Hello,

We build assembly and test stations and rent them to factories. Each needs a short, guided electric rod actuator with a position controller. Operators bump the stations, change tools often and seldom report damage. We need 1,200 sets a year. This is a mid-priced product: a fair price matters, but a call-out costs us more than a slightly dearer part.

The stroke is 50 mm. It must push with 112 N for a few seconds, with 150 N peaks, and reach 250 mm/s with a light tool. Standing upright, it lifts 8 kg at 100 mm/s. The tool must not turn, and may be pushed sideways with 50 N at the middle of its face. It should return to a position within 0.05 mm. After a stop or power cut, a resting 8 kg load may sink 5 mm at most, then must stay put. Our stop contact must cut motor power without relying on software.

Retracted, rear face to tool face is 150 mm at most, with nothing behind. Allow 150 mm across and 130 mm above the mounting plate, cable bend excluded. The plate has four M5 screws on 34 x 30 mm and a 5 mm dowel, central and 19 mm ahead of the front pair. It ends 15 mm beyond the dowel, with 20 mm free below its top surface past that edge. Tools use M5 holes on 90 x 20 and 30 x 20 mm and a 25 mm register.

The controller sits up to 8 m away, in a cabinet space 40 mm wide and 200 mm tall. Supply is 24 V DC, 2 A. Together they should weigh under 2.5 kg without the long cable. Rooms are 0 to 40 °C and dusty; IP20 is enough. Clean air at 0.5 bar is available on 6 mm tube. A damaged actuator must swap without rerunning the long cable.

You make small automation axes. Tooling must pay back at this volume, and assembly is by hand at a bench.

Regards,
Station engineering

**Design reasoning**

**What the screw has to do**

Two loads size the drive. The press needs 112 N, with 150 N peaks. The upright lift carries 8 kg plus about 0.4 kg of moving parts: 8.4 x 9.81 = 82 N at rest, and an estimated 115 N when accelerating at 0.2 g, with the turning parts and drag counted. Speed pulls the other way.

A 5 mm lead needs 250 / 5 = 50 turns a second, or 3,000 rpm. Allowing 5 N of wiper drag and 85% efficiency, the rated push asks (112 + 5) x 0.005 / (2π x 0.85) = 0.11 N m, and 150 N asks 0.145 N m. A 35 mm stepper holds 0.2 N m at 2 A. The controller gives 1.8 A, so about 0.18 N m is available at low speed. A 10 mm lead would need 0.22 N m for the rated push and fails. A 2.5 mm lead would need 6,000 rpm, where this motor has little torque left.

I choose a rolled 8 x 5 ball screw. A plain screw fine enough to hold the load by friction, say 2 mm lead, would have to turn at 7,500 rpm. The ball screw runs backward under load, so the axis needs a brake.

**Getting it into 150 mm**

Motor, brake and encoder together are 60 mm long. In line behind the screw, they would bring the retracted length to at least 180 mm. I put them beside the screw, 46 mm away, and join the rear ends with a 6 mm toothed belt on two 24-tooth pulleys. The ratio is 1:1, and the peak belt pull is 0.145 / 0.0076 = 19 N. Slots at the motor screws set the tension.

The rear case takes 22 mm and the frame 62 mm. The tool face is 132 mm from the rear on the buffer, 134 mm at home and 184 mm extended.

The brake is spring-applied and sits between motor and encoder. The load turns the shaft with 82 x 0.005 / 2π = 0.065 N m, and the brake holds 0.14 N m, 2.1 times as much. The price of this layout is that the belt lies between brake and load: a broken belt drops the load. A brake behind the screw would avoid that, but would take most of the spare length and have to come off for every belt change. A falling load can crush a hand, so before release the brake must move there all the same. The motor's encoder cannot see the belt break in motion, so a sensor on the screw must then set the brake. The brake is 14 mm thick, and the length at home leaves 150 - 134 = 16 mm. Within that I still have to work out a longer screw journal, a seat for the brake that clears the belt lid and its screws, a way for its wires and a place for the sensor. The encoder then needs a new seat on the motor.

**Keeping side load off the screw**

Two 10 mm hardened shafts, 45 mm either side of the rod, stop the tool turning. Each runs in a ball bushing at the front and a bronze steady bush behind. A second ball bushing would hold only about 7 mm of shaft at full stroke, too little for its ball tracks. Plain bronze can work on a short length, and 6.3 mm of full-diameter shaft stays in it. The shafts can hardly be longer: on the rear buffer they end 2 mm short of the rear face, and the buffer's full 2.7 mm would push them 0.7 mm past it. They must be that much shorter, which leaves 5.6 mm in the bronze.

At full stroke, 50 N at the tool face acts 126 mm from the steady bush contact, with 18 mm between supports. That puts 50 x 126 / 18 = 350 N on the front pair, or 175 N each, against a catalogue rating near 370 N. The steady bushes see about 150 N each over 6.3 x 10 mm, or 2.4 MPa; with the shorter shafts it is about 2.8 MPa. The rod has 0.06 mm of play in its nose bush, so the guides lead, although the bush takes a share once the shafts bend.

**Thrust, stops and dust**

Two angular contact bearings, 6 x 15 x 5, carry the screw in the rear case. Their outer rings stand 0.5 mm proud, so the retainer clamps them. A lock nut clamps the inner rings through two ground spacers and the pulley. The screw's front end stays free inside the rod.

The nut runs between polyurethane rings with 2 mm of overrun at each end. The rear one is 8 mm thick and has 2.7 mm of travel before metal meets metal. Homing runs against it, so I need no limit switch. If someone releases the brake by hand, a falling 8 kg load should use about 2 mm of that, an estimate to test. The front ring is only 3 mm thick. A load hanging from an inverted axis must be propped before the brake is released.

A lip wiper seals the rod. The collar over it takes the station's air and blows it out along the rod through a 0.33 mm gap. Its elbow reaches about 14 mm below the mounting face, but starts nearly 6 mm beyond the plate's edge. The guide shafts remain open; only their ball bushings are sealed.

**Making 1,200 a year**

The frame and motor cover have constant sections, so I extrude them in 6063-T6 and machine the ends and seats. The rear case has pockets at different depths. I mill it from 6061-T6 because a casting die would be hard to recover, and cut its bearing seat, dowel holes and joint face in one set-up. The bracket and tool plate are milled too. Housings, rod, nut holder and nose parts are turned. The belt lid, cover end plate and bearing retainer are laser cut flats.

The controller has a punched and bent steel base, with the board on its tall leg. A moulded PC-ABS case snaps over two hooks, and a die-cut film covers the front. The encoder cap is also moulded. Screw, motor, brake, bearings, bushings, seals and connectors are bought.

**Wires and stopping**

No wire moves with the rod. A short lead leaves the rear case through an anchored strain relief and ends in a connector, so the 10 m extension stays in the station when an actuator is changed. The encoder signals travel as RS-422 pairs.

The stop contact feeds both the motor relay and the brake coil. Opening it cuts the motor and sets the brake whatever the processor does.

The same contact must also feed the gate of the brake's transistor, through an optocoupler that the processor switches. This is not in the model yet: there the processor alone shuts the transistor, so a halted one would let the coil current die slowly, and the load would sink about 15 mm. With the new feed gone, a 10 kΩ resistor would drain the gate of about 1 nF with a time constant of 10 kΩ x 1 nF = 0.01 ms. That would add nothing that counts to the 2.4 mm estimated for a normal stop.

**Building and mending**

The bearings go into the rear case first, then the joined screw and rod, then the frame over them on two dowels. Motor, brake and encoder go in as one unit. Belt, wiring and covers follow, then the bracket with its guides and nose. The tool plate goes on before the shafts, whose sockets have 0.2 mm of play; they are tightened once aligned.

For a new belt, the load is first taken off or propped, because nothing else then holds it. The lid comes off and the motor is slackened; once the brake sits on the screw, it must come off before the lid. The belt slides off the flangeless motor pulley and past the screw pulley's flange, leaving the bearing preload alone. For a new wiper, the actuator comes off its mounting, because the tool plate needs about 31 mm below the mounting face to turn. The shafts are then released and pushed back, the tool plate is unscrewed, and the collar comes off after one set screw.

**Check against the request**

- Stroke 50 mm: met, as 54 mm of travel less 2 mm at each end.
- Push 112 N and 150 N peak: met on torque at low speed. Heating is to be tested; I expect only about 80 N to be sustainable without a break.
- 250 mm/s with a light tool: to be tested. Full push and full speed are not available together.
- 8 kg at 100 mm/s: to be tested; I estimate 160 mm/s.
- 50 N sideways and no turning: met on bearing load for a push at the middle. At one end of the tool plate, one guide would take it all, and its ball bushing would see about 380 N, just over its rating. Tool deflection is to be measured.
- Return within 0.05 mm: to be tested. One count is 5 / 800 = 0.006 mm, but the encoder is on the motor and cannot see belt or nut play.
- Sink under 5 mm: about 2.4 mm estimated with the belt intact, to be tested. Missed as drawn if the processor has already failed, at about 15 mm. With the gate fed by the stop loop I expect 2.4 mm there too; the sink must also be measured with the processor halted.
- Holding after a stop: missed if the belt breaks, because the load then drops. With the belt intact, the brake holds 2.1 times the load.
- Stop without software: met; the open loop drops relay K1, which cuts the motor rail.
- Actuator size: met as drawn, at 134 mm long at home, 132 mm across and 116 mm above the plate to the end of the strain relief, but for the shafts on a hard stop. With the brake on the screw, the length must be shown to stay within 150 mm.
- Plate interface: met, with M5 on 34 x 30 mm and the dowel 19 mm ahead.
- Tool interface: met on the M5 holes, at 90 x 20 and 30 x 20 mm. Missed in the 25 mm register for a solid spigot over 2 mm long, which hits the rod tip; the tip must be 6 mm shorter.
- Bumps and frequent tool changes: not shown. The tool plate's aluminium threads need steel inserts, and I must ask you what bump to design for.
- Dust: to be tested; the steady bushes are unsealed and may need wipers.
- Controller space: met, at 35 x 178.5 mm in 40 x 200 mm.
- Distance to the cabinet: met with the 10 m cable for 8 m.
- Mass: met, at 2.0 kg of 2.5 kg.
- 24 V, 2 A: to be tested; I estimate 1.75 A in the hardest lift.
- 0 to 40 °C: to be tested. The encoder may reach 70 °C.
- IP20: to be tested.
- Swap at the plug: met.
- Price and tooling payback: not costed; both must be before release.

The model does not yet have the changes needed before release: its brake still sits between motor and encoder, there is no sensor on the screw, and the stop loop does not feed the brake transistor's gate. Shafts, rod tip and tool threads also wait.

One more hazard stays open. At home, the tool plate stops 5 mm from the collar, so that gap needs a guard against trapped fingers. I must ask you whether the station can carry it.

design.py (build123d, millimetres) builds the pieces and their assembly, and ends with product, the parts list, where each made piece names the folder of its shop programs. Its other words: bodies: what moves as one, the first standing still; joins: how the copies of a body hold; joints: a tree, each at 0 in the pose drawn; stops: copies that meet at the end of a range; couples: gears, screws, belts and cables; cables: drawn only; order: each copy with the way it comes from, and how far; show: about six seconds of the product at work; stands: false if it is held, hung or bolted down; mounted: what a wall, door or bench holds; yearly: how many are made in a year; spec: the ratings, loads, sizes and flows of such a product; drives: what moves each axis; tools: tool points with their payload; unit: two parts of one bought reducer or screw; tolerances: datums, sizes and fits that matter, by piece. Part 1 of 3:

FILE: design.py
"""Short-body guided electric rod actuator, 50 mm stroke, with its lead, extension cable and position controller.

The actuator stands on its rear face: z runs along the rod, x through both guide shafts, +y from the rod to the motor.
"""
import math

from build123d import *


# ---- Shop standards
CORE = {2: 1.6, 2.5: 2.05, 3: 2.5, 4: 3.3, 5: 4.2, 6: 5.0}  # tap drills, ISO coarse threads
PITCH = {2: 0.4, 2.5: 0.45, 3: 0.5, 4: 0.7, 5: 0.8, 6: 1.0}
CLEAR = {2: 2.4, 2.5: 2.9, 3: 3.4, 4: 4.5, 5: 5.5, 6: 6.6}  # ISO 273 medium
SUNK_HEAD = 2.24  # head of an ISO 10642 screw, in diameters
POINT = 140  # drill point
LEAD_IN = 0.4
EDGE = 0.3
SEAT_PLAY = 0.03  # off the shaft at a spigot
PRESS = 0.07  # on an h6 shaft in an H6 bore
FLOOR_PLAY = 0.1  # under a spigot, so that the joint faces meet
PLUG_GRIP = 0.06  # of a plug in its socket

# ---- Axis
STROKE = 50  # the rated stroke, packed into this short body by a rod that passes the bracket
OVERRUN = 2  # from each end of the stroke to its rubber stop
TRAVEL = STROKE + 2 * OVERRUN  # from the rear buffer, which homing runs against; home is one overrun out
SCREW_LEAD = 5
MOTOR_Y = 46  # belt centres

# ---- Body
BODY_W = 45
BODY_H = 95
HALF = BODY_W / 2
TOP_Y = BODY_H - HALF
CASE_T = 22
FRAME_L = 62
NOSE_Z = CASE_T + FRAME_L
BODY_R = 1
SQUARE = 34  # nose screws and mounting rows
BORE = 32
RELIEF_W, RELIEF_DEPTH = 20, 0.5
BOTTOM_HOLES_Z = (8, 38)
SIDE_HOLES_Z = (16, 46)
MOUNT_THREAD, MOUNT_DEPTH = 5, 6
DOWEL_D, DOWEL_DEPTH, DOWEL_Z = 5, 3.5, 57
GREASE_Z, GREASE_THREAD, GREASE_SEAT, GREASE_SEAT_DEPTH = 28, 4, 8.5, 2.2  # with the rod out, the ports face the bare screw
GREASE_ANGLES = (0, 150)  # the second port looks past its bushing housing
NOSE_THREAD, NOSE_THREAD_DEPTH = 6, 9.5
NOSE_SCREWS = [(x * SQUARE / 2, y * SQUARE / 2) for x, y in ((1, 1), (-1, 1), (-1, -1), (1, -1))]
CASE_THREAD, CASE_THREAD_DEPTH = 4, 8.5
CASE_SCREWS = [(17, 17), (-17, 17), (-11.5, -17.5), (11.5, -17.5)]  # fit one way only
CASE_SCREW_SEAT, CASE_SCREW_BORE = 13, 7.5
PIN_D, PIN_L, PIN_DEPTH, PIN_DRILL, REAM_RUN = 3, 8, 5, 2.8, 1  # pressed into the frame
PIN_HOLE, PIN_HOLE_DEPTH = PIN_D + SEAT_PLAY, PIN_L - PIN_DEPTH + 0.5
NOSE_PIN = (19, -9.5)  # clocks the bracket
CASE_PINS = [NOSE_PIN, (-NOSE_PIN[0], -NOSE_PIN[1])]  # centre the screw's bearings on the bore
SET_BACK = 0.2  # of the rear case, so that the frame alone lies on the machine

# ---- Rear case
BOSS_H = 1
LID_T = 1.5
POCKET_DEPTH = 12.5
POCKET_R = 4.5
BELT_BAY = (22, -11, 28)  # width, from y, to y; the belt comes off past the flange
MOTOR_BAY = (35, BELT_BAY[2], 64)
WIRE_WAY = (23, 62.5, 70)
WIRE_WAY_R, WIRE_WAY_DEPTH = 3.2, 12.5
LID_NARROW, LID_WIDE = (33, -12.5, 21.5), (41, 21.5, 63.5)
LID_NOSE = (27, 60, 71)
LID_PLAY = 0.2
LID_SCREWS = [(13.3, -6), (-13.3, -6), (-15.5, 25), (15.5, 25), (10.8, 67.8), (-10.8, 67.8)]
SMALL_THREAD, SMALL_DEPTH = 2, 5.5
RELIEF_NECK = 10  # square, in a notch that the motor cover closes
RELIEF_Z = CASE_T - RELIEF_NECK / 2
BREATHER_D, BREATHER_AT = 2, (0, 16.3)  # lets the air that the rod displaces into the belt pocket

# ---- Screw bearings, a pair of 719/6 that is preloaded by clamping its rings
BEARING_BORE, BEARING_D, BEARING_W = 6, 15, 5
BEARING_Z = POCKET_DEPTH + 1
BEARING_TOP = BEARING_Z + 2 * BEARING_W
SHOULDER_D = 12.5
RETAINER_D, RETAINER_T, RETAINER_PCD = 25, 1.5, 19.2
RETAINER_SCREWS = [(RETAINER_PCD / 2 * math.cos(a), RETAINER_PCD / 2 * math.sin(a)) for a in map(math.radians, (45, 135, 225, 315))]

# ---- Stops, rings of polyurethane 95 Shore A
BUMPER_D, BUMPER_BORE, BUMPER_GRIP, BUMPER_T, BUFFER_T = 31, 25, 0.2, 3, 8
BUFFER_TRAVEL = 2.7  # free of all metal
BUFFER_Z = BEARING_TOP - BUFFER_T
BOSS_D, BUFFER_ROOM = BUMPER_BORE + BUMPER_GRIP, 35

# ---- Belt stage, GT2
BELT_PITCH, BELT_W, BELT_BACK, TEETH = 2, 6, 0.63, 24
PITCH_LINE = 0.254
PULLEY_R = TEETH * BELT_PITCH / (2 * math.pi) - PITCH_LINE
GROOVE_R, GROOVE_DEPTH = 0.6, 0.76
GROOVE_AT = PULLEY_R - GROOVE_DEPTH + GROOVE_R
SHAFT_D, SHAFT_FLAT = 5, 2  # flat: from the axis
PULLEY_PLAY = 0.02
PULLEY_Z, PULLEY_W = 5, 6.5
FLANGE_D, FLANGE_BORE, FLANGE_T = 18, 5.2, 0.5
SPACER_D, SPACER_BORE = 8.5, 6.1
SPACER_Z = PULLEY_Z + PULLEY_W + FLANGE_T
SPACER_T = BEARING_Z - SPACER_Z
LOCK_NUT_T = 2.5
LOCK_NUT_Z = PULLEY_Z - FLANGE_T - LOCK_NUT_T
MOTOR_PULLEY_Z, MOTOR_PULLEY_W, HUB_D, HUB_L = 4.5, 8, 12, 5
SET_THREAD = 3
TENSION_TRAVEL = 1.5

# ---- Motor, NEMA 14 face, with holding brake and encoder
MOTOR_W, MOTOR_L, MOTOR_CORNER = 35, 36, 3
MOTOR_SINK, MOTOR_RECESS_W = 2, MOTOR_W + 1  # its recess in the rear case
MOTOR_RECESS = (MOTOR_RECESS_W, *(MOTOR_Y + s * (MOTOR_RECESS_W + TENSION_TRAVEL) / 2 for s in (-1, 1)))
MOTOR_Z = CASE_T - MOTOR_SINK
MOTOR_PILOT, MOTOR_PILOT_H, MOTOR_HOLES, MOTOR_THREAD, MOTOR_THREAD_DEPTH = 22, 2, 26, 3, 5
MOTOR_SHAFT_L, MOTOR_TAIL_L, ROTOR_D, BELL_L = 16, 21.5, 20, 8
TAIL_FLAT = SHAFT_FLAT - PULLEY_PLAY / 2  # the brake's disc floats on it
MOTOR_SLOT_W = MOTOR_PILOT + 0.2
MOTOR_SCREWS = [(x * MOTOR_HOLES / 2, y * MOTOR_HOLES / 2) for x, y in ((1, 1), (-1, 1), (-1, -1), (1, -1))]
MOTOR_SOCKET_X, BRAKE_SOCKET_X = -3, 8
BRAKE_Z = MOTOR_Z + MOTOR_L
BRAKE_L, BRAKE_PILOT, BRAKE_PILOT_H = 11.5, 30, 2.5  # its friction plate is the pilot, in the motor's rear bell
BRAKE_DISC_D, BRAKE_DISC_T, BRAKE_HUB_D, BRAKE_HUB_L, BRAKE_GAP = 26, 2, 8, 4, 0.1
BRAKE_THREAD, BRAKE_SCREW_BORE, BRAKE_SCREW_SEAT = 2.5, 5, 3.5
ENCODER_SCREWS = [(12.5, -12.5), (-12.5, 12.5)]
BRAKE_SCREWS = [(-x, y) for x, y in ENCODER_SCREWS]
ENCODER_SPACER = 1
BOARD_T = 1.6
ENCODER_Z = BRAKE_Z + BRAKE_L + ENCODER_SPACER
ENCODER_BOARD = (31, -16, 22)
ENCODER_BOARD_R = 4
ENCODER_SHAFT_HOLE, ENCODER_HOLE = 6.5, 2.2
ENCODER_SOCKET_AT = (2, 18.5)
WHEEL_D, WHEEL_T, WHEEL_GAP, WHEEL_HUB_D, WHEEL_HUB_L, TRACK_R = 25, 0.4, 3, 11, 4, 10.8  # 200 lines on the track are the sensor's 75 an inch
CAP_D, CAP_H, CAP_WALL, CAP_EAR_W, CAP_EAR_T, CAP_DRAFT = 30, 10, 1.2, 7, 1.5, 1.5
LIMITER_D, LIMITER_GRIP = 3.5, 0.04  # brass sleeves in the cap's ears carry the screws' force to the board

# ---- Ball screw 8 x 5, rod and nose
SCREW_D, BALL_D, BALL_CIRCLE, JOURNAL_KEY = 8, 1.6, 8.3, 2  # a key in the journal holds it against the lock nut
NUT_D, NUT_L, NUT_FLAT, NUT_FLAT_L = 15, 22.5, 7, 4
HOLDER_Z = BUFFER_Z + BUFFER_T
HOLDER_D, HOLDER_T, HOLDER_L, HOLDER_LIP, HOLDER_LIP_BORE = 30.4, 8.5, 17, 1, 11
SKIRT_BORE, SKIRT_L = 26, RETAINER_T + BUFFER_TRAVEL  # the skirt reaches past the retainer to the buffer
SMALL_SET_THREAD, NUT_SET_H = 2.5, 6.5
SPANNER_D, SPANNER_DEPTH, SPANNER_HOLES = 2.5, 3, [(0, 10.5), (0, -10.5)]  # both threads of the rod are tightened from the tip's hexagon against these
RING_GROOVE_D, RING_GROOVE_W, RING_LAND, RING_W, RING_PLAY, RING_SLIT = 28.5, 3.2, 1, 3, 0.1, 2
NUT_Z = HOLDER_Z + SKIRT_L + HOLDER_LIP
SCREW_END_Z = 106.5  # the whole nut stays on the track against the front bumper
ROD_D, ROD_PLAY, ROD_BORE = 22, 0.06, 11
ROD_Z, ROD_TOP = HOLDER_Z + HOLDER_T + 0.5, 106.5
ROD_L = ROD_TOP - ROD_Z
FINE = 1  # pitch of the threads in the rod
ROD_REAR_THREAD, ROD_REAR_DEPTH, ROD_FRONT_THREAD, ROD_FRONT_DEPTH, THREAD_RUN = 19, 9.5, 14, 13, 2
ROD_SHOULDER = NUT_Z + NUT_L - ROD_Z
UNDERCUT_W, UNDERCUT = 2, 1.5  # thread relief: width, and pitches off the diameter
TIP_PILOT, TIP_PILOT_L, TIP_SPIGOT_L, TIP_FLANGE_D, TIP_FLANGE_T, TIP_BORE = 15, 3, 11, 21.5, 1, 8.8
TIP_HEX, TIP_HEX_D, TIP_THREAD, TIP_PITCH, TIP_TOP = 17, 19.5, 10, 1.25, 130
NOSE_PILOT, NOSE_PILOT_DEPTH, NOSE_FLANGE_T = 36, 2, 8.5
NOSE_MOUTH, NOSE_MOUTH_DEPTH = 32.2, 1.5  # room for the wear ring while the bumper gives
NOSE_HOLDER_Z = NOSE_Z - NOSE_PILOT_DEPTH
BUMPER_Z = HOLDER_Z + HOLDER_T + TRAVEL
BUSH_D, BUSH_L = 25, 10
WIPER_D, WIPER_L, WIPER_LIP = 26, 3, 21.7  # a lip wiper in its own seat under the collar
BUSH_Z = BUMPER_Z + BUMPER_T
NECK_D, NECK_SPIGOT, NECK_PLAY, NECK_TOP, NECK_BORE = 30, 29, 0.05, 103.5, 22.6
COLLAR_D, COLLAR_Z, COLLAR_H, COLLAR_LIP, COLLAR_BORE = 36, 99.5, 9.5, 1.3, NECK_BORE
GALLERY_D = 24.6  # the step from the collar's seat to its air gallery shuts the wiper in
COLLAR_SET_H = 2  # a set screw opposite the port
PORT_Z, PORT_THREAD, PORT_FACE, PORT_ANGLE = 105, 5, 17.6, -6

# ---- Guides and tool plate
GUIDE_X = 45
BRACKET = (132, 44, 8)
BRACKET_TOP = NOSE_Z + BRACKET[2]
CORNER = 2
BRACKET_HOLES = (123, 34)
BRACKET_BORE, BRACKET_SHAFT_HOLE = 32, 13.5
BRACKET_SEAT_DEPTH = NOSE_FLANGE_T - NOSE_PILOT_DEPTH
GUIDE_D, GUIDE_L, GUIDE_CHAMFER, GUIDE_SOCKET = 10, 113, 0.5, 3
GUIDE_THREAD, GUIDE_THREAD_DEPTH, GUIDE_SCREW_BORE, GUIDE_SCREW_SEAT = 5, 11, 9.5, 5.4
HOUSING_D, HOUSING_L, HOUSING_SQUARE, HOUSING_THREAD, HOUSING_THREAD_DEPTH = 35, 55, 19, 4, 9.5
HOUSING_SCREWS = [(x * HOUSING_SQUARE / 2, y * HOUSING_SQUARE / 2) for x, y in ((1, 1), (-1, 1), (-1, -1), (1, -1))]
BUSHING_D, BUSHING_L, BUSHING_PILOT = 19, 29, 6  # LM10UU
STEADY_D, STEADY_L, STEADY_PLAY, STEADY_GAP = 14, 25, 0.04, 0.2  # sintered bronze; 6 mm of shaft stay in it at the end of the stroke
BUSHING_Z = NOSE_Z + BUSHING_PILOT - BUSHING_L
PLATE = (104, 30, 20)
PLATE_Z = 112
TOOL_Z = PLATE_Z + PLATE[2]
GUIDE_Z = PLATE_Z + GUIDE_SOCKET - GUIDE_L
RECESS_D, RECESS_DEPTH, RECESS_MOUTH = 25, 8, 11.5
TOOL_THREAD, TOOL_THREAD_DEPTH = 5, 10
TOOL_HOLES = [(x, y) for y in (10, -10) for x in (-GUIDE_X, -15, 15, GUIDE_X)]

# ---- Motor cover
COVER_H = TOP_Y - HALF
COVER_WALL, COVER_R = 1.7, 1.5
END_PLATE_T = 2
COVER_L = FRAME_L - END_PLATE_T
COVER_THREAD, COVER_THREAD_DEPTH, PORT_BOSS = 2.5, 7, 7.3
COVER_SCREWS = [(x, TOP_Y - 4.5) for x in (18, -18)]
COVER_SCREW_SEAT, COVER_SCREW_BORE = 16, 5
FLUTES, FLUTE_Y, FLUTE_PITCH, FLUTE_W, FLUTE_DEPTH = 10, 25, 2.2, 0.9, 0.4

# ---- Lead
LEAD_D, EXTENSION_D = 8, 9
RELIEF_L, RELIEF_ROOT, RELIEF_TIP, RELIEF_RIBS = 21, 15, 11, 7
ANCHOR_W, ANCHOR_T = 16.6, 3  # the flange behind the case's wall that takes a pull on the lead
BOOT_L, BOOT_RIBS, HOOD_L, HOOD_W, HOOD_T, HOOD_WALL, HOOD_TAPER = 27, 11, 37, 34, 19, 1.5, 11
SCOOP_W, SCOOP_FROM, SCOOP_DEPTH, SCOOP_SLOPE, SCOOP_RIB, SCOOP_RIB_W = 22, 13, 2, 50, 30, 1.5
PLUG = (12, 25, 12)
HOOD_AT, HOOD_HEADING, HOOD_DIP, HOOD_LEAN = (79, 120, 21.8), -36, 3, 52

# ---- Extension cable, coiled
COIL_AT, COIL_RADII, COIL_TILT = (210, 118), (71, 63), -35
COIL_TURNS, BUNDLE_R = 6, 11
TIE_T, TIE_W, TIE_HEAD = 1.3, 4.8, (5, 7, 7.5)
TIE_R = BUNDLE_R + EXTENSION_D / 2
TIE_ANGLES, TIE_HEAD_ANGLES = (250, 113), (60, -20)

# ---- Controller: u along it, v across, z up from its back
CONTROLLER_AT, CONTROLLER_TURN = (188, -24.5, 0), -5.2
BASE_L, EAR_W, EAR_FROM, EAR_HOLE, EAR_HOLES, EAR_R = 178.5, 30, 75, 4.2, 170.5, 2
BASE_T, BASE_BEND, BASE_W, LEG_L = 1, 1, 23, 144
HOOK_W, HOOK_GRIP, HOOK_Z = 16.5, 0.8, 7.5  # one on each side at the same height
WALL_PLAY = 0.2
TAB_W, TABS_U = 10, (-54, -22, 22, 54)  # with the near flange they stand just inside the case's walls
LEG_H = {-1: HOOK_Z - 2, 1: 53}
SHELL = (161, 30.2, 68)
PANEL = (153, 35, 62)
SHELL_WALL, SHELL_DRAFT, SHELL_R, SHELL_INSIDE_R = 1.8, 1, 1.2, 0.5
SLOT_W, SLOT_H, SLOT_PLAY = 17, 2.2, 0.15
RAMPS = [(24, 1.3, 5), (LEG_L + 2, 0.6, 2)]  # width, depth and height of the rim's lead-ins for hooks and flanges
VENTS, VENT_Z, VENT_PITCH, VENT = 7, 16, 6, (16, 2)  # in both end walls
OVERLAY = (155, 23.6, 0.3)
STANDOFF_L, STANDOFF_D = 4, 4.2
BOARD = (148, 61.5)
BOARD_Z, BOARD_HOLE = 4, 3.2
BOARD_V = BASE_W / 2 - STANDOFF_L - BOARD_T  # the face that carries the parts
BOARD_SCREWS = [(-68, 48), (0, 48), (68, 48), (-68, 12), (68, 12)]
FRONT = {  # middle along u, width, height off the board, depth behind the mouth, mouth above the front
    "PIO": (-49.5, 44.5, 9, 18, 3), "address": (-20.8, 7, 7.5, 9, -1.5), "mode": (-14, 4.5, 7.5, 9, -2),
    "serial": (-3.4, 14, 12.6, 14, 0), "encoder": (14.2, 18, 6, 10, 0), "release": (26.7, 4.5, 7.5, 9, -2),
    "motor": (36, 10.4, 14.4, 16, 2), "terminal": (57.3, 29, 15, 16, 1)}
LUG_D, SERIAL_LUGS = 2.3, [(0, 4.7), (-6.75, 5.5), (6.75, 5.5)]  # of the mini-DIN socket: from its middle, and behind its mouth
WINDOW_PLAY, WINDOW_LEAD = 0.4, 0.7
TERMINALS, TERMINAL_PITCH, TERMINAL_V = 7, 3.81, -4.5
TERMINAL_U = [FRONT["terminal"][0] + (k - (TERMINALS - 1) / 2) * TERMINAL_PITCH for k in range(TERMINALS)]

FLOOR = (Align.CENTER, Align.CENTER, Align.MIN)
HANG = (Align.CENTER, Align.CENTER, Align.MAX)


# ---- Features that many pieces share
def half_section(points):
    """The sketch of a turned piece from (diameter, z) points."""
    with BuildSketch(Plane.XZ) as sketch:
        with BuildLine():
            Polyline([(d / 2, z) for d, z in points], close=True)
        make_face()
    return sketch.sketch


class Bored(BasePartObject):
    """A hole from (diameter, depth) points, sunk into the face that the location stands on."""

    def __init__(self, points):
        corners = [(0, 0, 0), *[(d / 2, 0, -z) for d, z in points]]
        if points[-1][0]:
            corners.append((0, 0, -points[-1][1]))
        super().__init__(Solid.revolve(Face(Wire.make_polygon(corners)), 360, Axis.Z), mode=Mode.SUBTRACT)


def point_length(d):
    return d / 2 / math.tan(math.radians(POINT / 2))


def drilled_depth(d, depth):
    return depth + 2 * PITCH[d]


def tapped(d, depth):
    deep = drilled_depth(d, depth)
    return [(d, 0), (d, depth), (CORE[d], depth), (CORE[d], deep), (0, deep + point_length(CORE[d]))]


def plain(d, depth):
    return [(d, 0), (d, depth)]


def seat(d, depth, lead=LEAD_IN):
    return [(d + 2 * lead, 0), (d, lead), (d, depth)]


def reamed(d, depth):
    deep = depth + REAM_RUN
    return [*seat(d, depth, EDGE), (PIN_DRILL, depth), (PIN_DRILL, deep), (0, deep + point_length(PIN_DRILL))]


def counterbored(d, bore, depth, through):
    return [(bore, 0), (bore, depth), (CLEAR[d], depth), (CLEAR[d], through)]


def countersunk(d, through):
    return [(SUNK_HEAD * d, 0), (CLEAR[d], (SUNK_HEAD * d - CLEAR[d]) / 2), (CLEAR[d], through)]


def under(z=0):
    """The face at z that looks down, with x and y as seen from above."""
    return lambda x, y: Location((x, y, z), (180, 0, 0))


def band(width, y0, y1, radius=0, mode=Mode.ADD):
    """A rectangle, symmetric in x, from y0 to y1."""
    with Locations((0, (y0 + y1) / 2)):
        RectangleRounded(width, y1 - y0, radius, mode=mode) if radius else Rectangle(width, y1 - y0, mode=mode)


def rounded_polygon(corners):
    """A sketch from (x, y) corners, and (x, y, radius) where they are rounded."""
    with BuildSketch() as sketch:
        with BuildLine():
            Polyline([c[:2] for c in corners], close=True)
        make_face()
        for x, y, radius in (c for c in corners if len(c) > 2):
            fillet(sketch.vertices().sort_by_distance((x, y, 0))[0], radius)
    return sketch.sketch


def both_sides(right):
    """A closed outline from its right half, which runs toward +y."""
    return [*right, *[(-c[0], *c[1:]) for c in reversed(right)]]


def clipped(length, width, corner=CORNER):
    x, y = length / 2, width / 2
    return both_sides([(x - corner, -y), (x, corner - y), (x, y - corner), (x - corner, y)])


# ---- Body
FRAME_OUTLINE = both_sides([(RELIEF_W / 2, RELIEF_DEPTH - HALF), (RELIEF_W / 2, -HALF), (HALF, -HALF, BODY_R), (HALF, HALF, BODY_R)])
GREASE_PORTS = [Rot(0, 0, angle) * Location((HALF - GREASE_SEAT_DEPTH, 0, GREASE_Z), (0, 90, 0)) for angle in GREASE_ANGLES]


def make_frame():
    with BuildPart() as frame:
        extrude(rounded_polygon(FRAME_OUTLINE), FRAME_L)
        with Locations(under()(0, 0)):
            Bored(seat(BORE, FRAME_L))
        with Locations((0, 0, FRAME_L)):
            Bored(seat(NOSE_PILOT, NOSE_PILOT_DEPTH + FLOOR_PLAY))
        with Locations([(x, y, FRAME_L) for x, y in NOSE_SCREWS]):
            Bored(tapped(NOSE_THREAD, NOSE_THREAD_DEPTH))
        with Locations([under()(x, y) for x, y in CASE_SCREWS]):
            Bored(tapped(CASE_THREAD, CASE_THREAD_DEPTH))
        rows = (SQUARE / 2, -SQUARE / 2)
        with Locations([Location((x, -HALF, z), (90, 0, 0)) for x in rows for z in BOTTOM_HOLES_Z]):
            Bored(tapped(MOUNT_THREAD, MOUNT_DEPTH))
        with Locations([Location((s * HALF, y, z), (0, s * 90, 0)) for s in (1, -1) for y in rows for z in SIDE_HOLES_Z]):
            Bored(tapped(MOUNT_THREAD, MOUNT_DEPTH))
        with Locations(Location((0, RELIEF_DEPTH - HALF, DOWEL_Z), (90, 0, 0))):
            Bored(seat(DOWEL_D, DOWEL_DEPTH, EDGE))
        with Locations(Location((*NOSE_PIN, FRAME_L)), *[under()(x, y) for x, y in CASE_PINS]):
            Bored(reamed(PIN_D, PIN_DEPTH))
        with Locations(GREASE_PORTS):
            Cylinder(GREASE_SEAT / 2, HALF, align=FLOOR, mode=Mode.SUBTRACT)
            Bored(plain(GREASE_THREAD, HALF / 2))
    return frame.part


CASE_OUTLINE = both_sides([(HALF, SET_BACK - HALF, BODY_R), (HALF, TOP_Y, COVER_R)])
POCKET_OUTLINE = both_sides([(BELT_BAY[0] / 2, BELT_BAY[1], POCKET_R), (BELT_BAY[0] / 2, MOTOR_BAY[1], CORNER), (MOTOR_BAY[0] / 2, MOTOR_BAY[1], POCKET_R), (MOTOR_BAY[0] / 2, MOTOR_BAY[2], POCKET_R)])
LID_R = 3.2


def lid_outline(play=0):
    """The belt lid, or with play its recess."""
    (a, y0, _), (b, y1, y2), (c, _, y3) = LID_NARROW, LID_WIDE, LID_NOSE
    return both_sides([(a / 2 + play, y0 - play, LID_R + play), (a / 2 + play, y1 - play, 0.5), (b / 2 + play, y1 - play, LID_R + play),
                       (b / 2 + play, y2 + play, LID_R + play), (c / 2 + play, y2 + play + 3, 0.5), (c / 2 + play, y3 + play, LID_R + play)])


def make_rear_case():
    with BuildPart() as case:
        extrude(rounded_polygon(CASE_OUTLINE), CASE_T)
        top = CASE_T + BOSS_H
        with Locations((0, 0, CASE_T)):
            Bored(plain(BUFFER_ROOM, CASE_T - BUFFER_Z))
        revolve(half_section([(0, BUFFER_Z), (BOSS_D, BUFFER_Z), (BOSS_D, top - EDGE), (BOSS_D - 2 * EDGE, top), (0, top)]), Axis.Z)
        extrude(rounded_polygon(lid_outline(LID_PLAY)), LID_T, mode=Mode.SUBTRACT)
        extrude(rounded_polygon(POCKET_OUTLINE), POCKET_DEPTH, mode=Mode.SUBTRACT)
        with BuildSketch(Plane.XY.offset(CASE_T)):
            band(*WIRE_WAY, WIRE_WAY_R)
        extrude(amount=-WIRE_WAY_DEPTH, mode=Mode.SUBTRACT)
        with BuildSketch(Plane.XY.offset(CASE_T)):
            band(*MOTOR_RECESS, POCKET_R)
        extrude(amount=-MOTOR_SINK, mode=Mode.SUBTRACT)
        with Locations((0, TOP_Y, RELIEF_Z)):
            Box(RELIEF_NECK, RELIEF_NECK, RELIEF_NECK, mode=Mode.SUBTRACT)
        with BuildSketch():
            with Locations((0, MOTOR_Y)):
                SlotCenterToCenter(TENSION_TRAVEL, MOTOR_SLOT_W, rotation=90)
            with Locations([(x, MOTOR_Y + y) for x, y in MOTOR_SCREWS]):
                SlotCenterToCenter(TENSION_TRAVEL, CLEAR[MOTOR_THREAD], rotation=90)
        extrude(amount=CASE_T, mode=Mode.SUBTRACT)
        with Locations((0, 0, top)):
            Bored([*seat(BEARING_D, top - BEARING_Z), (SHOULDER_D, top - BEARING_Z), (SHOULDER_D, top)])
        with Locations((*BREATHER_AT, BUFFER_Z)):
            Bored(plain(BREATHER_D, BUFFER_Z - POCKET_DEPTH))
        with Locations([(x, y, CASE_T) for x, y in CASE_PINS]):
            Bored(reamed(PIN_HOLE, PIN_HOLE_DEPTH))
        with Locations([(x, y, top) for x, y in RETAINER_SCREWS]):
            Bored(tapped(SMALL_THREAD, SMALL_DEPTH))
        with Locations([under(LID_T)(x, y) for x, y in LID_SCREWS]):
            Bored(tapped(SMALL_THREAD, SMALL_DEPTH))
        with Locations([under()(x, y) for x, y in CASE_SCREWS]):
            Bored(counterbored(CASE_THREAD, CASE_SCREW_BORE, CASE_SCREW_SEAT, CASE_T))
        with Locations([under()(x, y) for x, y in COVER_SCREWS]):
            Bored(counterbored(COVER_THREAD, COVER_SCREW_BORE, COVER_SCREW_SEAT, CASE_T))
    return case.part


def make_belt_lid():
    with BuildPart() as lid:
        extrude(rounded_polygon(lid_outline()), LID_T)
        with Locations([under()(x, y) for x, y in LID_SCREWS]):
            Bored(countersunk(SMALL_THREAD, LID_T))
    return lid.part


FLUTED = [(HALF - deep, FLUTE_Y + k * FLUTE_PITCH + side * FLUTE_W / 2) for k in range(FLUTES) for deep, side in ((0, -1), (FLUTE_DEPTH, 0), (0, 1))]
COVER_OUTLINE = both_sides([(HALF, HALF, COVER_R), *FLUTED, (HALF, TOP_Y, COVER_R)])
COVER_ROOM = both_sides([(HALF - COVER_WALL, HALF + COVER_WALL, BODY_R), (HALF - COVER_WALL, TOP_Y - PORT_BOSS, BODY_R),
                         (HALF - PORT_BOSS, TOP_Y - PORT_BOSS, PORT_BOSS - 4.5), (HALF - PORT_BOSS, TOP_Y - COVER_WALL, BODY_R)])
END_PLATE_OUTLINE = both_sides([(HALF - LID_PLAY, HALF + LID_PLAY, CORNER), (HALF - LID_PLAY, TOP_Y - LID_PLAY, CORNER)])


def make_motor_cover():
    with BuildPart() as cover:
        extrude(rounded_polygon(COVER_OUTLINE), COVER_L)
        extrude(rounded_polygon(COVER_ROOM), COVER_L, mode=Mode.SUBTRACT)
        with Locations([place for x, y in COVER_SCREWS for place in (Location((x, y, COVER_L)), under()(x, y))]):
            Bored(tapped(COVER_THREAD, COVER_THREAD_DEPTH))
    return cover.part


def make_end_plate():
    with BuildPart() as plate:
        extrude(rounded_polygon(END_PLATE_OUTLINE), END_PLATE_T)
        with Locations([(x, y, END_PLATE_T) for x, y in COVER_SCREWS]):
            Bored(countersunk(COVER_THREAD, END_PLATE_T))
    return plate.part


# ---- Screw bearings and belt stage
def make_retainer():
    with BuildPart() as retainer:
        with BuildSketch():
            Circle(RETAINER_D / 2)
            Circle(SHOULDER_D / 2, mode=Mode.SUBTRACT)
        extrude(amount=RETAINER_T)
        with Locations([(x, y, RETAINER_T) for x, y in RETAINER_SCREWS]):
            Bored(countersunk(SMALL_THREAD, RETAINER_T))
    return retainer.part


def make_ring(outside, bore, length):
    with BuildPart() as ring:
        with BuildSketch():
            Circle(outside / 2)
            Circle(bore / 2, mode=Mode.SUBTRACT)
        extrude(amount=length)
    return ring.part


def make_bumper():
    return make_ring(BUMPER_D, BUMPER_BORE, BUMPER_T)


def make_rear_buffer():
    return make_ring(BUMPER_D, BUMPER_BORE, BUFFER_T)


def make_belt_flange():
    return make_ring(FLANGE_D, FLANGE_BORE, FLANGE_T)


def make_spacer():
    return make_ring(SPACER_D, SPACER_BORE, SPACER_T)


def toothed_bar():
    """The section of GT2 pulley bar."""
    with BuildSketch() as bar:
        Circle(PULLEY_R)
        with PolarLocations(GROOVE_AT, TEETH):
            Circle(GROOVE_R, mode=Mode.SUBTRACT)
    return bar.sketch


def flatted(d, flat):
    """A shaft's section, with its flat toward +x."""
    with BuildSketch() as section:
        Circle(d / 2)
        with Locations((flat + d / 2, 0)):
            Rectangle(d, d, mode=Mode.SUBTRACT)
    return section.sketch


def make_screw_pulley():
    with BuildPart() as pulley:
        extrude(toothed_bar(), PULLEY_W)
        extrude(flatted(SHAFT_D, SHAFT_FLAT), PULLEY_W, mode=Mode.SUBTRACT)
    return pulley.part


def make_motor_pulley():
    length = MOTOR_PULLEY_W + HUB_L
    with BuildPart() as pulley:
        extrude(toothed_bar(), MOTOR_PULLEY_W)
        revolve(half_section([(0, MOTOR_PULLEY_W), (HUB_D, MOTOR_PULLEY_W), (HUB_D, length - EDGE), (HUB_D - 2 * EDGE, length), (0, length)]), Axis.Z)
        with Locations((0, 0, length)):
            Bored(seat(SHAFT_D, length, EDGE))
        with Locations(Location((HUB_D / 2, 0, length - HUB_L / 2), (0, 90, 0))):
            Bored(plain(SET_THREAD, HUB_D / 2 - 1))
    return pulley.part


def make_belt():
    with BuildPart() as belt:
        with BuildSketch():
            with Locations((0, MOTOR_Y / 2)):
                SlotCenterToCenter(MOTOR_Y, 2 * (PULLEY_R + BELT_BACK), rotation=90)
                SlotCenterToCenter(MOTOR_Y, 2 * PULLEY_R, rotation=90, mode=Mode.SUBTRACT)
            wraps = [(s * GROOVE_AT * math.cos(a), y + s * GROOVE_AT * math.sin(a)) for s, y in ((1, MOTOR_Y), (-1, 0)) for a in (2 * math.pi * k / TEETH for k in range(TEETH // 2 + 1))]
            spans = [(s * GROOVE_AT, y) for s in (1, -1) for y in range(BELT_PITCH, MOTOR_Y, BELT_PITCH)]
            with Locations(wraps + spans):
                Circle(GROOVE_R - 0.08)
        extrude(amount=BELT_W)
    return belt.part


# ---- Ball screw, rod and nose
JOURNAL_Z = LOCK_NUT_Z


def make_ball_screw():
    shaft, step, start = SHAFT_D - PULLEY_PLAY, SPACER_Z + EDGE, BEARING_TOP + SPACER_T
    with BuildPart() as groove:
        with BuildSketch(Plane.XZ):
            with Locations((BALL_CIRCLE / 2, 0)):
                Circle(BALL_D / 2)
        sweep(path=Edge.make_helix(SCREW_LEAD, SCREW_LEAD, BALL_CIRCLE / 2), is_frenet=True)
    with BuildPart() as screw:
        revolve(half_section([(0, JOURNAL_Z), (shaft - 2 * EDGE, JOURNAL_Z), (shaft, JOURNAL_Z + EDGE), (shaft, step), (BEARING_BORE - 2 * EDGE, step), (BEARING_BORE, step + EDGE),
                              (BEARING_BORE, start), (SCREW_D, start), (SCREW_D, SCREW_END_Z - LEAD_IN), (SCREW_D - 2 * LEAD_IN, SCREW_END_Z), (0, SCREW_END_Z)]), Axis.Z)
        with Locations((SHAFT_FLAT - PULLEY_PLAY / 2 + SHAFT_D / 2, 0, SPACER_Z)):
            Box(SHAFT_D, SHAFT_D, SPACER_Z, align=HANG, mode=Mode.SUBTRACT)
        key_socket(JOURNAL_KEY, JOURNAL_Z + LOCK_NUT_T, LOCK_NUT_T)
        for turn in range(math.ceil((SCREW_END_Z - start + 2 * BALL_D) / SCREW_LEAD)):
            with Locations((0, 0, start - BALL_D + turn * SCREW_LEAD)):
                add(groove.part, mode=Mode.SUBTRACT)
    return screw.part


def make_ball_nut():
    """Its balls, track and deflectors are left out"""
    with BuildPart() as nut:
        d = NUT_D - PULLEY_PLAY
        revolve(half_section([(SCREW_D + 0.1, 0), (d - 2 * EDGE, 0), (d, EDGE), (d, NUT_L - LEAD_IN), (d - 2 * LEAD_IN, NUT_L), (SCREW_D + 0.1, NUT_L)]), Axis.Z)
        with Locations((NUT_FLAT + NUT_D / 2, 0, 0)):
            Box(NUT_D, NUT_D, NUT_FLAT_L, align=FLOOR, mode=Mode.SUBTRACT)
    return nut.part


def stud(d, pitch, root, end):
    """An outside thread from its relief at a shoulder to its chamfered end."""
    way, relief = math.copysign(1, end - root), d - UNDERCUT * pitch
    return [(relief, root), (relief, root + way * UNDERCUT_W), (d, root + way * UNDERCUT_W), (d, end - way * 0.7 * pitch), (d - 1.4 * pitch, end)]


NUT_SEAT_L = HOLDER_L - SKIRT_L - HOLDER_LIP
NUT_SEAT = [*seat(NUT_D, NUT_SEAT_L, EDGE), (HOLDER_LIP_BORE, NUT_SEAT_L)]


def make_nut_holder():
    with BuildPart() as holder:
        groove = [(HOLDER_D, RING_LAND), (RING_GROOVE_D, RING_LAND), (RING_GROOVE_D, RING_LAND + RING_GROOVE_W), (HOLDER_D, RING_LAND + RING_GROOVE_W)]
        revolve(half_section([(0, 0), (HOLDER_D - 2 * EDGE, 0), (HOLDER_D, EDGE), *groove, (HOLDER_D, HOLDER_T - EDGE), (HOLDER_D - 2 * EDGE, HOLDER_T),
                              *stud(ROD_REAR_THREAD, FINE, HOLDER_T, HOLDER_L), (0, HOLDER_L)]), Axis.Z)
        with Locations((0, 0, HOLDER_L)):
            Bored([*NUT_SEAT, (HOLDER_LIP_BORE, HOLDER_L)])
        with Locations(under()(0, 0)):
            Bored(plain(SKIRT_BORE, SKIRT_L))
        with Locations([under(SKIRT_L)(x, y) for x, y in SPANNER_HOLES]):
            Bored(plain(SPANNER_D, SPANNER_DEPTH))
        with Locations(Location((HOLDER_D / 2, 0, NUT_SET_H), (0, 90, 0))):
            Bored(plain(SMALL_SET_THREAD, HOLDER_D / 2 - NUT_FLAT))
    return holder.part


def make_wear_ring():
    with BuildPart() as ring:
        with BuildSketch():
            Circle((BORE - RING_PLAY) / 2)
            Circle(RING_GROOVE_D / 2, mode=Mode.SUBTRACT)
            with Locations((0, BORE / 2)):
                Rectangle(RING_SLIT, BORE / 2, mode=Mode.SUBTRACT)
        extrude(amount=RING_W)
    return ring.part


ROD_SIZE = ROD_D - ROD_PLAY
REAR_CORE, REAR_RUN = ROD_REAR_THREAD - FINE, ROD_REAR_DEPTH + THREAD_RUN
FRONT_CORE, FRONT_RUN = ROD_FRONT_THREAD - FINE, ROD_FRONT_DEPTH + THREAD_RUN
ROD_PILOT_L = TIP_PILOT_L + 0.5
ROD_NUT_SEAT = [(REAR_CORE, REAR_RUN), (NUT_D + 2 * LEAD_IN, REAR_RUN), (NUT_D, REAR_RUN + LEAD_IN), (NUT_D, ROD_SHOULDER), (ROD_BORE, ROD_SHOULDER)]


def make_rod():
    """It is centred on the ball nut's own barrel and clamps the nut by its end; the threads only pull."""
    with BuildPart() as rod:
        revolve(half_section([(0, 0), (ROD_SIZE - 2 * EDGE, 0), (ROD_SIZE, EDGE), (ROD_SIZE, ROD_L - LEAD_IN), (ROD_SIZE - 2 * LEAD_IN, ROD_L), (0, ROD_L)]), Axis.Z)
        with Locations(under()(0, 0)):
            Bored([*plain(ROD_REAR_THREAD, ROD_REAR_DEPTH), (REAR_CORE, ROD_REAR_DEPTH), *ROD_NUT_SEAT])
        with Locations((0, 0, ROD_L)):
            Bored([*seat(TIP_PILOT, ROD_PILOT_L, EDGE), (ROD_FRONT_THREAD, ROD_PILOT_L), (ROD_FRONT_THREAD, ROD_FRONT_DEPTH), (FRONT_CORE, ROD_FRONT_DEPTH),
                   (FRONT_CORE, FRONT_RUN), (ROD_BORE, FRONT_RUN), (ROD_BORE, ROD_L)])
    return rod.part


TIP_L, TIP_SHOULDER, TIP_PILOT_SIZE = TIP_TOP - ROD_TOP, PLATE_Z - ROD_TOP, TIP_PILOT - SEAT_PLAY
TIP_BORE_L = SCREW_END_Z + BUFFER_TRAVEL + EDGE - ROD_TOP + TIP_SPIGOT_L
TIP_PILOT_PROFILE = [(TIP_PILOT_SIZE - 2 * EDGE, -TIP_PILOT_L), (TIP_PILOT_SIZE, EDGE - TIP_PILOT_L), (TIP_PILOT_SIZE, 0)]
TIP_HEAD = [(TIP_FLANGE_D, TIP_FLANGE_T), (TIP_HEX_D, TIP_FLANGE_T), (TIP_HEX_D, TIP_SHOULDER - 2 * LEAD_IN), (TIP_HEX - EDGE, TIP_SHOULDER)]


def hexagon(across):
    with BuildSketch() as sketch:
        RegularPolygon(across / 2, 6, major_radius=False)
    return sketch.sketch


def make_rod_tip():
    """The tool plate is tightened against its hexagon."""
    with BuildPart() as tip:
        revolve(half_section([(0, -TIP_SPIGOT_L), *stud(ROD_FRONT_THREAD, FINE, -TIP_PILOT_L, -TIP_SPIGOT_L)[::-1], *TIP_PILOT_PROFILE, (TIP_FLANGE_D, 0), *TIP_HEAD,
                              *stud(TIP_THREAD, TIP_PITCH, TIP_SHOULDER, TIP_L), (0, TIP_L)]), Axis.Z)
        with Locations(under(-TIP_SPIGOT_L)(0, 0)):
            Bored(plain(TIP_BORE, TIP_BORE_L))
        with BuildSketch(Plane.XY.offset(TIP_FLANGE_T)):
            Circle(ROD_D / 2)
            add(hexagon(TIP_HEX), mode=Mode.SUBTRACT)
        extrude(amount=TIP_SHOULDER, mode=Mode.SUBTRACT)
    return tip.part


NOSE_L, NOSE_SHOULDER, NOSE_RECESS = NECK_TOP - NOSE_HOLDER_Z, COLLAR_Z - NOSE_HOLDER_Z, BUSH_Z - NOSE_HOLDER_Z
PILOT_SIZE, NOSE_SIZE, NECK_SIZE = NOSE_PILOT - SEAT_PLAY, NOSE_PILOT + PRESS, NECK_SPIGOT - NECK_PLAY  # pressed into the bracket; slides into frame and collar
NOSE_PILOT_PROFILE = [(PILOT_SIZE - 2 * EDGE, 0), (PILOT_SIZE, EDGE), (PILOT_SIZE, NOSE_PILOT_DEPTH), (NOSE_SIZE, NOSE_PILOT_DEPTH + LEAD_IN)]
NOSE_OUTSIDE = [*NOSE_PILOT_PROFILE, (NOSE_SIZE, NOSE_FLANGE_T - LEAD_IN), (NOSE_SIZE - 2 * LEAD_IN, NOSE_FLANGE_T), (NECK_D, NOSE_FLANGE_T),
                (NECK_D, NOSE_SHOULDER), (NECK_SIZE, NOSE_SHOULDER), (NECK_SIZE, NOSE_L - LEAD_IN), (NECK_SIZE - 2 * LEAD_IN, NOSE_L)]
BUMPER_SEAT = BUMPER_D - BUMPER_GRIP
NOSE_INSIDE = [*plain(NOSE_MOUTH, NOSE_MOUTH_DEPTH), (BUMPER_SEAT, NOSE_MOUTH_DEPTH + 1), (BUMPER_SEAT, NOSE_RECESS), (BUSH_D + 2 * LEAD_IN, NOSE_RECESS), (BUSH_D, NOSE_RECESS + LEAD_IN),
               (BUSH_D, NOSE_RECESS + BUSH_L), (NECK_BORE, NOSE_RECESS + BUSH_L), (NECK_BORE, NOSE_L)]
WIPER_SEAT = [*seat(WIPER_D, WIPER_L, EDGE), (NECK_BORE, WIPER_L)]


def make_nose_holder():
    with BuildPart() as nose:
        revolve(half_section([(0, 0), *NOSE_OUTSIDE, (0, NOSE_L)]), Axis.Z)
        with Locations(under()(0, 0)):
            Bored(NOSE_INSIDE)
        with Locations((0, 0, NOSE_L)):
            Bored(WIPER_SEAT)
    return nose.part


def make_rod_wiper():
    outside, heel = WIPER_D + BUMPER_GRIP, NECK_BORE + LEAD_IN
    with BuildPart() as wiper:
        revolve(half_section([(heel, 0), (outside - 2 * EDGE, 0), (outside, EDGE), (outside, WIPER_L), (WIPER_D - 1.6, WIPER_L), (WIPER_D - 1.6, 1), (heel + 0.8, 1),
                              (WIPER_LIP + 1, WIPER_L), (WIPER_LIP, WIPER_L)]), Axis.Z)
    return wiper.part


COLLAR_SEAT = NECK_TOP - COLLAR_Z + FLOOR_PLAY
COLLAR_INSIDE = [*seat(NECK_SPIGOT, COLLAR_SEAT), (GALLERY_D, COLLAR_SEAT), (GALLERY_D, COLLAR_H - COLLAR_LIP), (COLLAR_BORE, COLLAR_H - COLLAR_LIP), (COLLAR_BORE, COLLAR_H)]
PORT_H = PORT_Z - COLLAR_Z


def make_nose_collar():
    """Air from the port fills the gallery and blows out along the rod, which keeps dust off the wiper."""
    with BuildPart() as collar:
        revolve(half_section([(0, 0), (COLLAR_D - 2 * LEAD_IN, 0), (COLLAR_D, LEAD_IN), (COLLAR_D, COLLAR_H - LEAD_IN), (COLLAR_D - 2 * LEAD_IN, COLLAR_H), (0, COLLAR_H)]), Axis.Z)
        with Locations(under()(0, 0)):
            Bored(COLLAR_INSIDE)
        with Locations((0, -PORT_FACE - COLLAR_D / 2, 0)):
            Box(COLLAR_D, COLLAR_D, COLLAR_H, align=FLOOR, mode=Mode.SUBTRACT)
        with Locations(Location((0, -PORT_FACE, PORT_H), (90, 0, 0))):
            Bored(plain(PORT_THREAD, PORT_FACE - GALLERY_D / 2 + 0.5))
        with Locations(Location((0, COLLAR_D / 2, COLLAR_SET_H), (-90, 0, 0))):
            Bored(plain(SMALL_SET_THREAD, (COLLAR_D - NECK_SPIGOT) / 2 + 0.5))
    return collar.part


# Push-in elbow, M5 to 6 mm tube: its stud points to -z from the sealing face, its mouth to +x.
ELBOW_STUD, ELBOW_HEX, ELBOW_HEX_L, ELBOW_RISE, ELBOW_D, ELBOW_REACH, TUBE_D, AIR_D = 3, 8, 3.5, 11.5, 10.5, 15.5, 6, 2.5


def make_elbow_stud():
    with BuildPart() as part:
        extrude(hexagon(ELBOW_HEX), ELBOW_HEX_L)
        Cylinder(PORT_THREAD / 2, ELBOW_STUD, align=HANG)
        Cylinder(PORT_THREAD / 2, 2 * ELBOW_HEX_L, align=FLOOR)
        with Locations((0, 0, 2 * ELBOW_HEX_L)):
            Bored(plain(AIR_D, 2 * ELBOW_HEX_L + ELBOW_STUD))
    return part.part

def make_air_elbow():
    with BuildPart() as elbow:
        with Locations((0, 0, ELBOW_HEX_L)):
            Cylinder(ELBOW_HEX / 2 + EDGE, ELBOW_RISE - ELBOW_HEX_L, align=FLOOR)
        with Locations((0, 0, ELBOW_RISE)):
            Sphere(ELBOW_HEX / 2 + LEAD_IN)
        outlet = Plane((0, 0, ELBOW_RISE), x_dir=(0, 1, 0), z_dir=(1, 0, 0))
        barrel = [(0, 0), (ELBOW_HEX, 0), (ELBOW_HEX + 1, 2), (ELBOW_D, 3), (ELBOW_D, ELBOW_REACH), (ELBOW_HEX, ELBOW_REACH), (ELBOW_HEX, ELBOW_REACH + 2),
                  (ELBOW_D, ELBOW_REACH + 2), (ELBOW_D, ELBOW_REACH + 3.5), (0, ELBOW_REACH + 3.5)]
        revolve(outlet.location * half_section(barrel), Axis(outlet.origin, outlet.z_dir))
        with Locations(outlet.offset(ELBOW_REACH + 3.5).location):
            Bored([*seat(TUBE_D, ELBOW_REACH - 1), (AIR_D, ELBOW_REACH - 1), (AIR_D, ELBOW_REACH + 4.5)])
        Cylinder(PORT_THREAD / 2, 2 * ELBOW_HEX_L, align=FLOOR, mode=Mode.SUBTRACT)
        Cylinder(AIR_D / 2 - 0.1, ELBOW_RISE, align=FLOOR, mode=Mode.SUBTRACT)
    return elbow.part


# ---- Guides and tool plate
BRACKET_CORNERS = [(x * BRACKET_HOLES[0] / 2, y * BRACKET_HOLES[1] / 2) for x, y in ((1, 1), (-1, 1), (-1, -1), (1, -1))]
GUIDES = [(-GUIDE_X, 0), (GUIDE_X, 0)]
GUIDE_SCREWS = [(gx + x, y) for gx, _ in GUIDES for x, y in HOUSING_SCREWS]


def make_guide_bracket():
    length, width, thick = BRACKET
    with BuildPart() as bracket:
        extrude(rounded_polygon(clipped(length, width)), thick)
        chamfer(bracket.edges().group_by(Axis.Z)[0] + bracket.edges().group_by(Axis.Z)[-1], EDGE)
        with Locations(under()(0, 0)):
            Bored([*seat(NOSE_PILOT, BRACKET_SEAT_DEPTH), (BRACKET_BORE, BRACKET_SEAT_DEPTH), (BRACKET_BORE, thick)])
        with Locations([under()(x, y) for x, y in GUIDES]):
            Bored([*seat(BUSHING_D, BUSHING_PILOT + FLOOR_PLAY), (BRACKET_SHAFT_HOLE, BUSHING_PILOT + FLOOR_PLAY), (BRACKET_SHAFT_HOLE, thick)])
        with Locations([(x, y, thick) for x, y in NOSE_SCREWS]):
            Bored(plain(CLEAR[NOSE_THREAD], thick))
        with Locations([(x, y, thick) for x, y in GUIDE_SCREWS]):
            Bored(countersunk(HOUSING_THREAD, thick))
        with Locations([(x, y, thick) for x, y in BRACKET_CORNERS]):
            Bored(plain(MOUNT_THREAD, thick))
        with Locations(under()(*NOSE_PIN)):
            Bored(reamed(PIN_HOLE, PIN_HOLE_DEPTH))
    return bracket.part


HOUSING_OUTSIDE = [(HOUSING_D - 2 * LEAD_IN, 0), (HOUSING_D, LEAD_IN), (HOUSING_D, HOUSING_L - EDGE), (HOUSING_D - 2 * EDGE, HOUSING_L)]
HOUSING_SEAT, HOUSING_BORE = BUSHING_L - BUSHING_PILOT, GUIDE_D + 2
STEADY_SEAT = HOUSING_SEAT + STEADY_GAP + STEADY_L
HOUSING_INSIDE = [*seat(BUSHING_D, HOUSING_SEAT), (STEADY_D + 2 * LEAD_IN, HOUSING_SEAT), (STEADY_D, HOUSING_SEAT + LEAD_IN),
                  (STEADY_D, STEADY_SEAT), (HOUSING_BORE, STEADY_SEAT), (HOUSING_BORE, HOUSING_L)]


def make_bushing_housing():
    with BuildPart() as housing:
        revolve(half_section([(0, 0), *HOUSING_OUTSIDE, (0, HOUSING_L)]), Axis.Z)
        with Locations((0, 0, HOUSING_L)):
            Bored(HOUSING_INSIDE)
        with Locations([(x, y, HOUSING_L) for x, y in HOUSING_SCREWS]):
            Bored(tapped(HOUSING_THREAD, HOUSING_THREAD_DEPTH))
    return housing.part


def make_ball_bushing():
    """LM10UU, with its two ring grooves and end seals."""
    grooves = [p for z in (3.5, BUSHING_L - 4.8) for p in ((BUSHING_D, z), (BUSHING_D - 1, z), (BUSHING_D - 1, z + 1.3), (BUSHING_D, z + 1.3))]
    with BuildPart() as bushing:
        revolve(half_section([(GUIDE_D + 0.03, 0.6), (BUSHING_D - 3, 0.6), (BUSHING_D - 3, 0), (BUSHING_D - 2 * LEAD_IN, 0), (BUSHING_D, LEAD_IN), *grooves, (BUSHING_D, BUSHING_L - LEAD_IN),
                              (BUSHING_D - 2 * LEAD_IN, BUSHING_L), (BUSHING_D - 3, BUSHING_L), (BUSHING_D - 3, BUSHING_L - 0.6), (GUIDE_D + 0.03, BUSHING_L - 0.6)]), Axis.Z)
    return bushing.part


def make_guide_shaft():
    with BuildPart() as shaft:
        Cylinder(GUIDE_D / 2, GUIDE_L, align=FLOOR)
        chamfer(shaft.edges().filter_by(GeomType.CIRCLE), GUIDE_CHAMFER)
        with Locations((0, 0, GUIDE_L)):
            Bored(tapped(GUIDE_THREAD, GUIDE_THREAD_DEPTH))
    return shaft.part


GUIDE_SOCKET_D = GUIDE_D + 0.2  # the shafts float here until they are aligned and tightened


def make_tool_plate():
    length, width, thick = PLATE
    with BuildPart() as plate:
        extrude(rounded_polygon(clipped(length, width)), thick)
        chamfer(plate.edges().group_by(Axis.Z)[0] + plate.edges().group_by(Axis.Z)[-1], EDGE)
        with Locations((0, 0, thick)):
            Bored([*seat(RECESS_D, RECESS_DEPTH, EDGE), (RECESS_MOUTH, RECESS_DEPTH), (TIP_THREAD, RECESS_DEPTH + (RECESS_MOUTH - TIP_THREAD) / 2), (TIP_THREAD, thick)])
        with Locations([(x, y, thick) for x, y in GUIDES]):
            Bored(counterbored(GUIDE_THREAD, GUIDE_SCREW_BORE, GUIDE_SCREW_SEAT, thick))
        with Locations([under()(x, y) for x, y in GUIDES]):
            Bored(seat(GUIDE_SOCKET_D, GUIDE_SOCKET))
        with Locations([(x, y, thick) for x, y in TOOL_HOLES]):
            Bored(tapped(TOOL_THREAD, TOOL_THREAD_DEPTH))
    return plate.part


# ---- Motor, brake and encoder
MOTOR_SOCKET = (12.4, 5.75, 7)  # JST XH, 4 poles
BRAKE_SOCKET, BRAKE_PLUG, BRAKE_PLUG_IN = (5.9, 4.5, 6), (4.5, 3.1, 6.5), 4.5  # JST PH, 2 poles
BRAKE_MOUTH = (BRAKE_SOCKET_X, (MOTOR_W + BRAKE_SOCKET[1]) / 2, BRAKE_L - BRAKE_SOCKET[2])


def make_motor_stator():
    with BuildPart() as stator:
        extrude(rounded_polygon(clipped(MOTOR_W, MOTOR_W, MOTOR_CORNER)), MOTOR_L)
        with BuildSketch(Plane.XY.offset(BELL_L)):
            Rectangle(2 * MOTOR_W, 2 * MOTOR_W)
            add(rounded_polygon(clipped(MOTOR_W - 0.4, MOTOR_W - 0.4, MOTOR_CORNER + 2)), mode=Mode.SUBTRACT)
        extrude(amount=MOTOR_L - 2 * BELL_L, mode=Mode.SUBTRACT)
        Cylinder(MOTOR_PILOT / 2, MOTOR_PILOT_H, align=HANG)
        with Locations((0, 0, MOTOR_L)):
            Bored(seat(BRAKE_PILOT, BRAKE_PILOT_H + FLOOR_PLAY))
            Bored([*plain(SHAFT_D + 0.05, BELL_L - 0.1), (ROTOR_D + 0.2, BELL_L - 0.1), (ROTOR_D + 0.2, MOTOR_L - BELL_L + 0.1),
                   (SHAFT_D + 0.05, MOTOR_L - BELL_L + 0.1), (SHAFT_D + 0.05, MOTOR_L + MOTOR_PILOT_H)])
        with Locations([under()(x, y) for x, y in MOTOR_SCREWS]):
            Bored(plain(MOTOR_THREAD, MOTOR_THREAD_DEPTH))
        with Locations([(x, y, MOTOR_L) for x, y in BRAKE_SCREWS]):
            Bored(plain(BRAKE_THREAD, MOTOR_THREAD_DEPTH))
        with Locations((MOTOR_SOCKET_X, (MOTOR_W + MOTOR_SOCKET[1]) / 2, MOTOR_L - BELL_L)):
            Box(*MOTOR_SOCKET, align=FLOOR)
            Box(MOTOR_SOCKET[0] - 2, MOTOR_SOCKET[1] - 1.4, MOTOR_SOCKET[2] - 1.5, align=FLOOR, mode=Mode.SUBTRACT)
    return stator.part


def make_motor_rotor():
    with BuildPart() as rotor:
        shaft, end = SHAFT_D - PULLEY_PLAY, MOTOR_L + MOTOR_TAIL_L
        revolve(half_section([(0, -MOTOR_SHAFT_L), (shaft - 2 * EDGE, -MOTOR_SHAFT_L), (shaft, EDGE - MOTOR_SHAFT_L), (shaft, BELL_L), (ROTOR_D, BELL_L), (ROTOR_D, MOTOR_L - BELL_L),
                              (shaft, MOTOR_L - BELL_L), (shaft, end - EDGE), (shaft - 2 * EDGE, end), (0, end)]), Axis.Z)
        with Locations((SHAFT_FLAT + SHAFT_D / 2, 0, -MOTOR_PILOT_H - 1)):
            Box(SHAFT_D, SHAFT_D, MOTOR_SHAFT_L, align=HANG, mode=Mode.SUBTRACT)
        with Locations((TAIL_FLAT + SHAFT_D / 2, 0, end)):
            Box(SHAFT_D, SHAFT_D, MOTOR_TAIL_L + 1, align=HANG, mode=Mode.SUBTRACT)
    return rotor.part


def brake_disc_section(gap=0):
    """The brake's disc with its hub, or with a gap the room that it turns in."""
    disc, hub = BRAKE_DISC_D + 2 * gap, BRAKE_HUB_D + 2 * gap
    return half_section([(0, -gap), (disc, -gap), (disc, BRAKE_DISC_T + gap), (hub, BRAKE_DISC_T + gap), (hub, BRAKE_HUB_L + gap), (0, BRAKE_HUB_L + gap)])


def make_brake_body():
    """Springs clamp the disc until the coil draws the armature off it, and its back carries the encoder. Coil, armature and springs are left out"""
    pilot = BRAKE_PILOT - SEAT_PLAY
    with BuildPart() as brake:
        extrude(rounded_polygon(clipped(MOTOR_W, MOTOR_W, MOTOR_CORNER)), BRAKE_L)
        revolve(half_section([(0, -BRAKE_PILOT_H), (pilot - 2 * EDGE, -BRAKE_PILOT_H), (pilot, EDGE - BRAKE_PILOT_H), (pilot, 0), (0, 0)]), Axis.Z)
        revolve(brake_disc_section(BRAKE_GAP), Axis.Z, mode=Mode.SUBTRACT)
        with Locations((0, 0, BRAKE_L)):
            Bored(plain(CLEAR[SHAFT_D], BRAKE_L + BRAKE_PILOT_H))
        with Locations([(x, y, BRAKE_L) for x, y in BRAKE_SCREWS]):
            Bored(counterbored(BRAKE_THREAD, BRAKE_SCREW_BORE, BRAKE_SCREW_SEAT, BRAKE_L))
        with Locations([(x, y, BRAKE_L) for x, y in ENCODER_SCREWS]):
            Bored(plain(SMALL_THREAD, MOTOR_THREAD_DEPTH))
        with Locations(BRAKE_MOUTH):
            Box(*BRAKE_SOCKET, align=FLOOR)
            Box(*BRAKE_PLUG[:2], BRAKE_PLUG_IN, align=FLOOR, mode=Mode.SUBTRACT)
    return brake.part


def make_brake_disc():
    with BuildPart() as disc:
        revolve(brake_disc_section(), Axis.Z)
        extrude(flatted(SHAFT_D, SHAFT_FLAT), BRAKE_HUB_L, mode=Mode.SUBTRACT)
    return disc.part
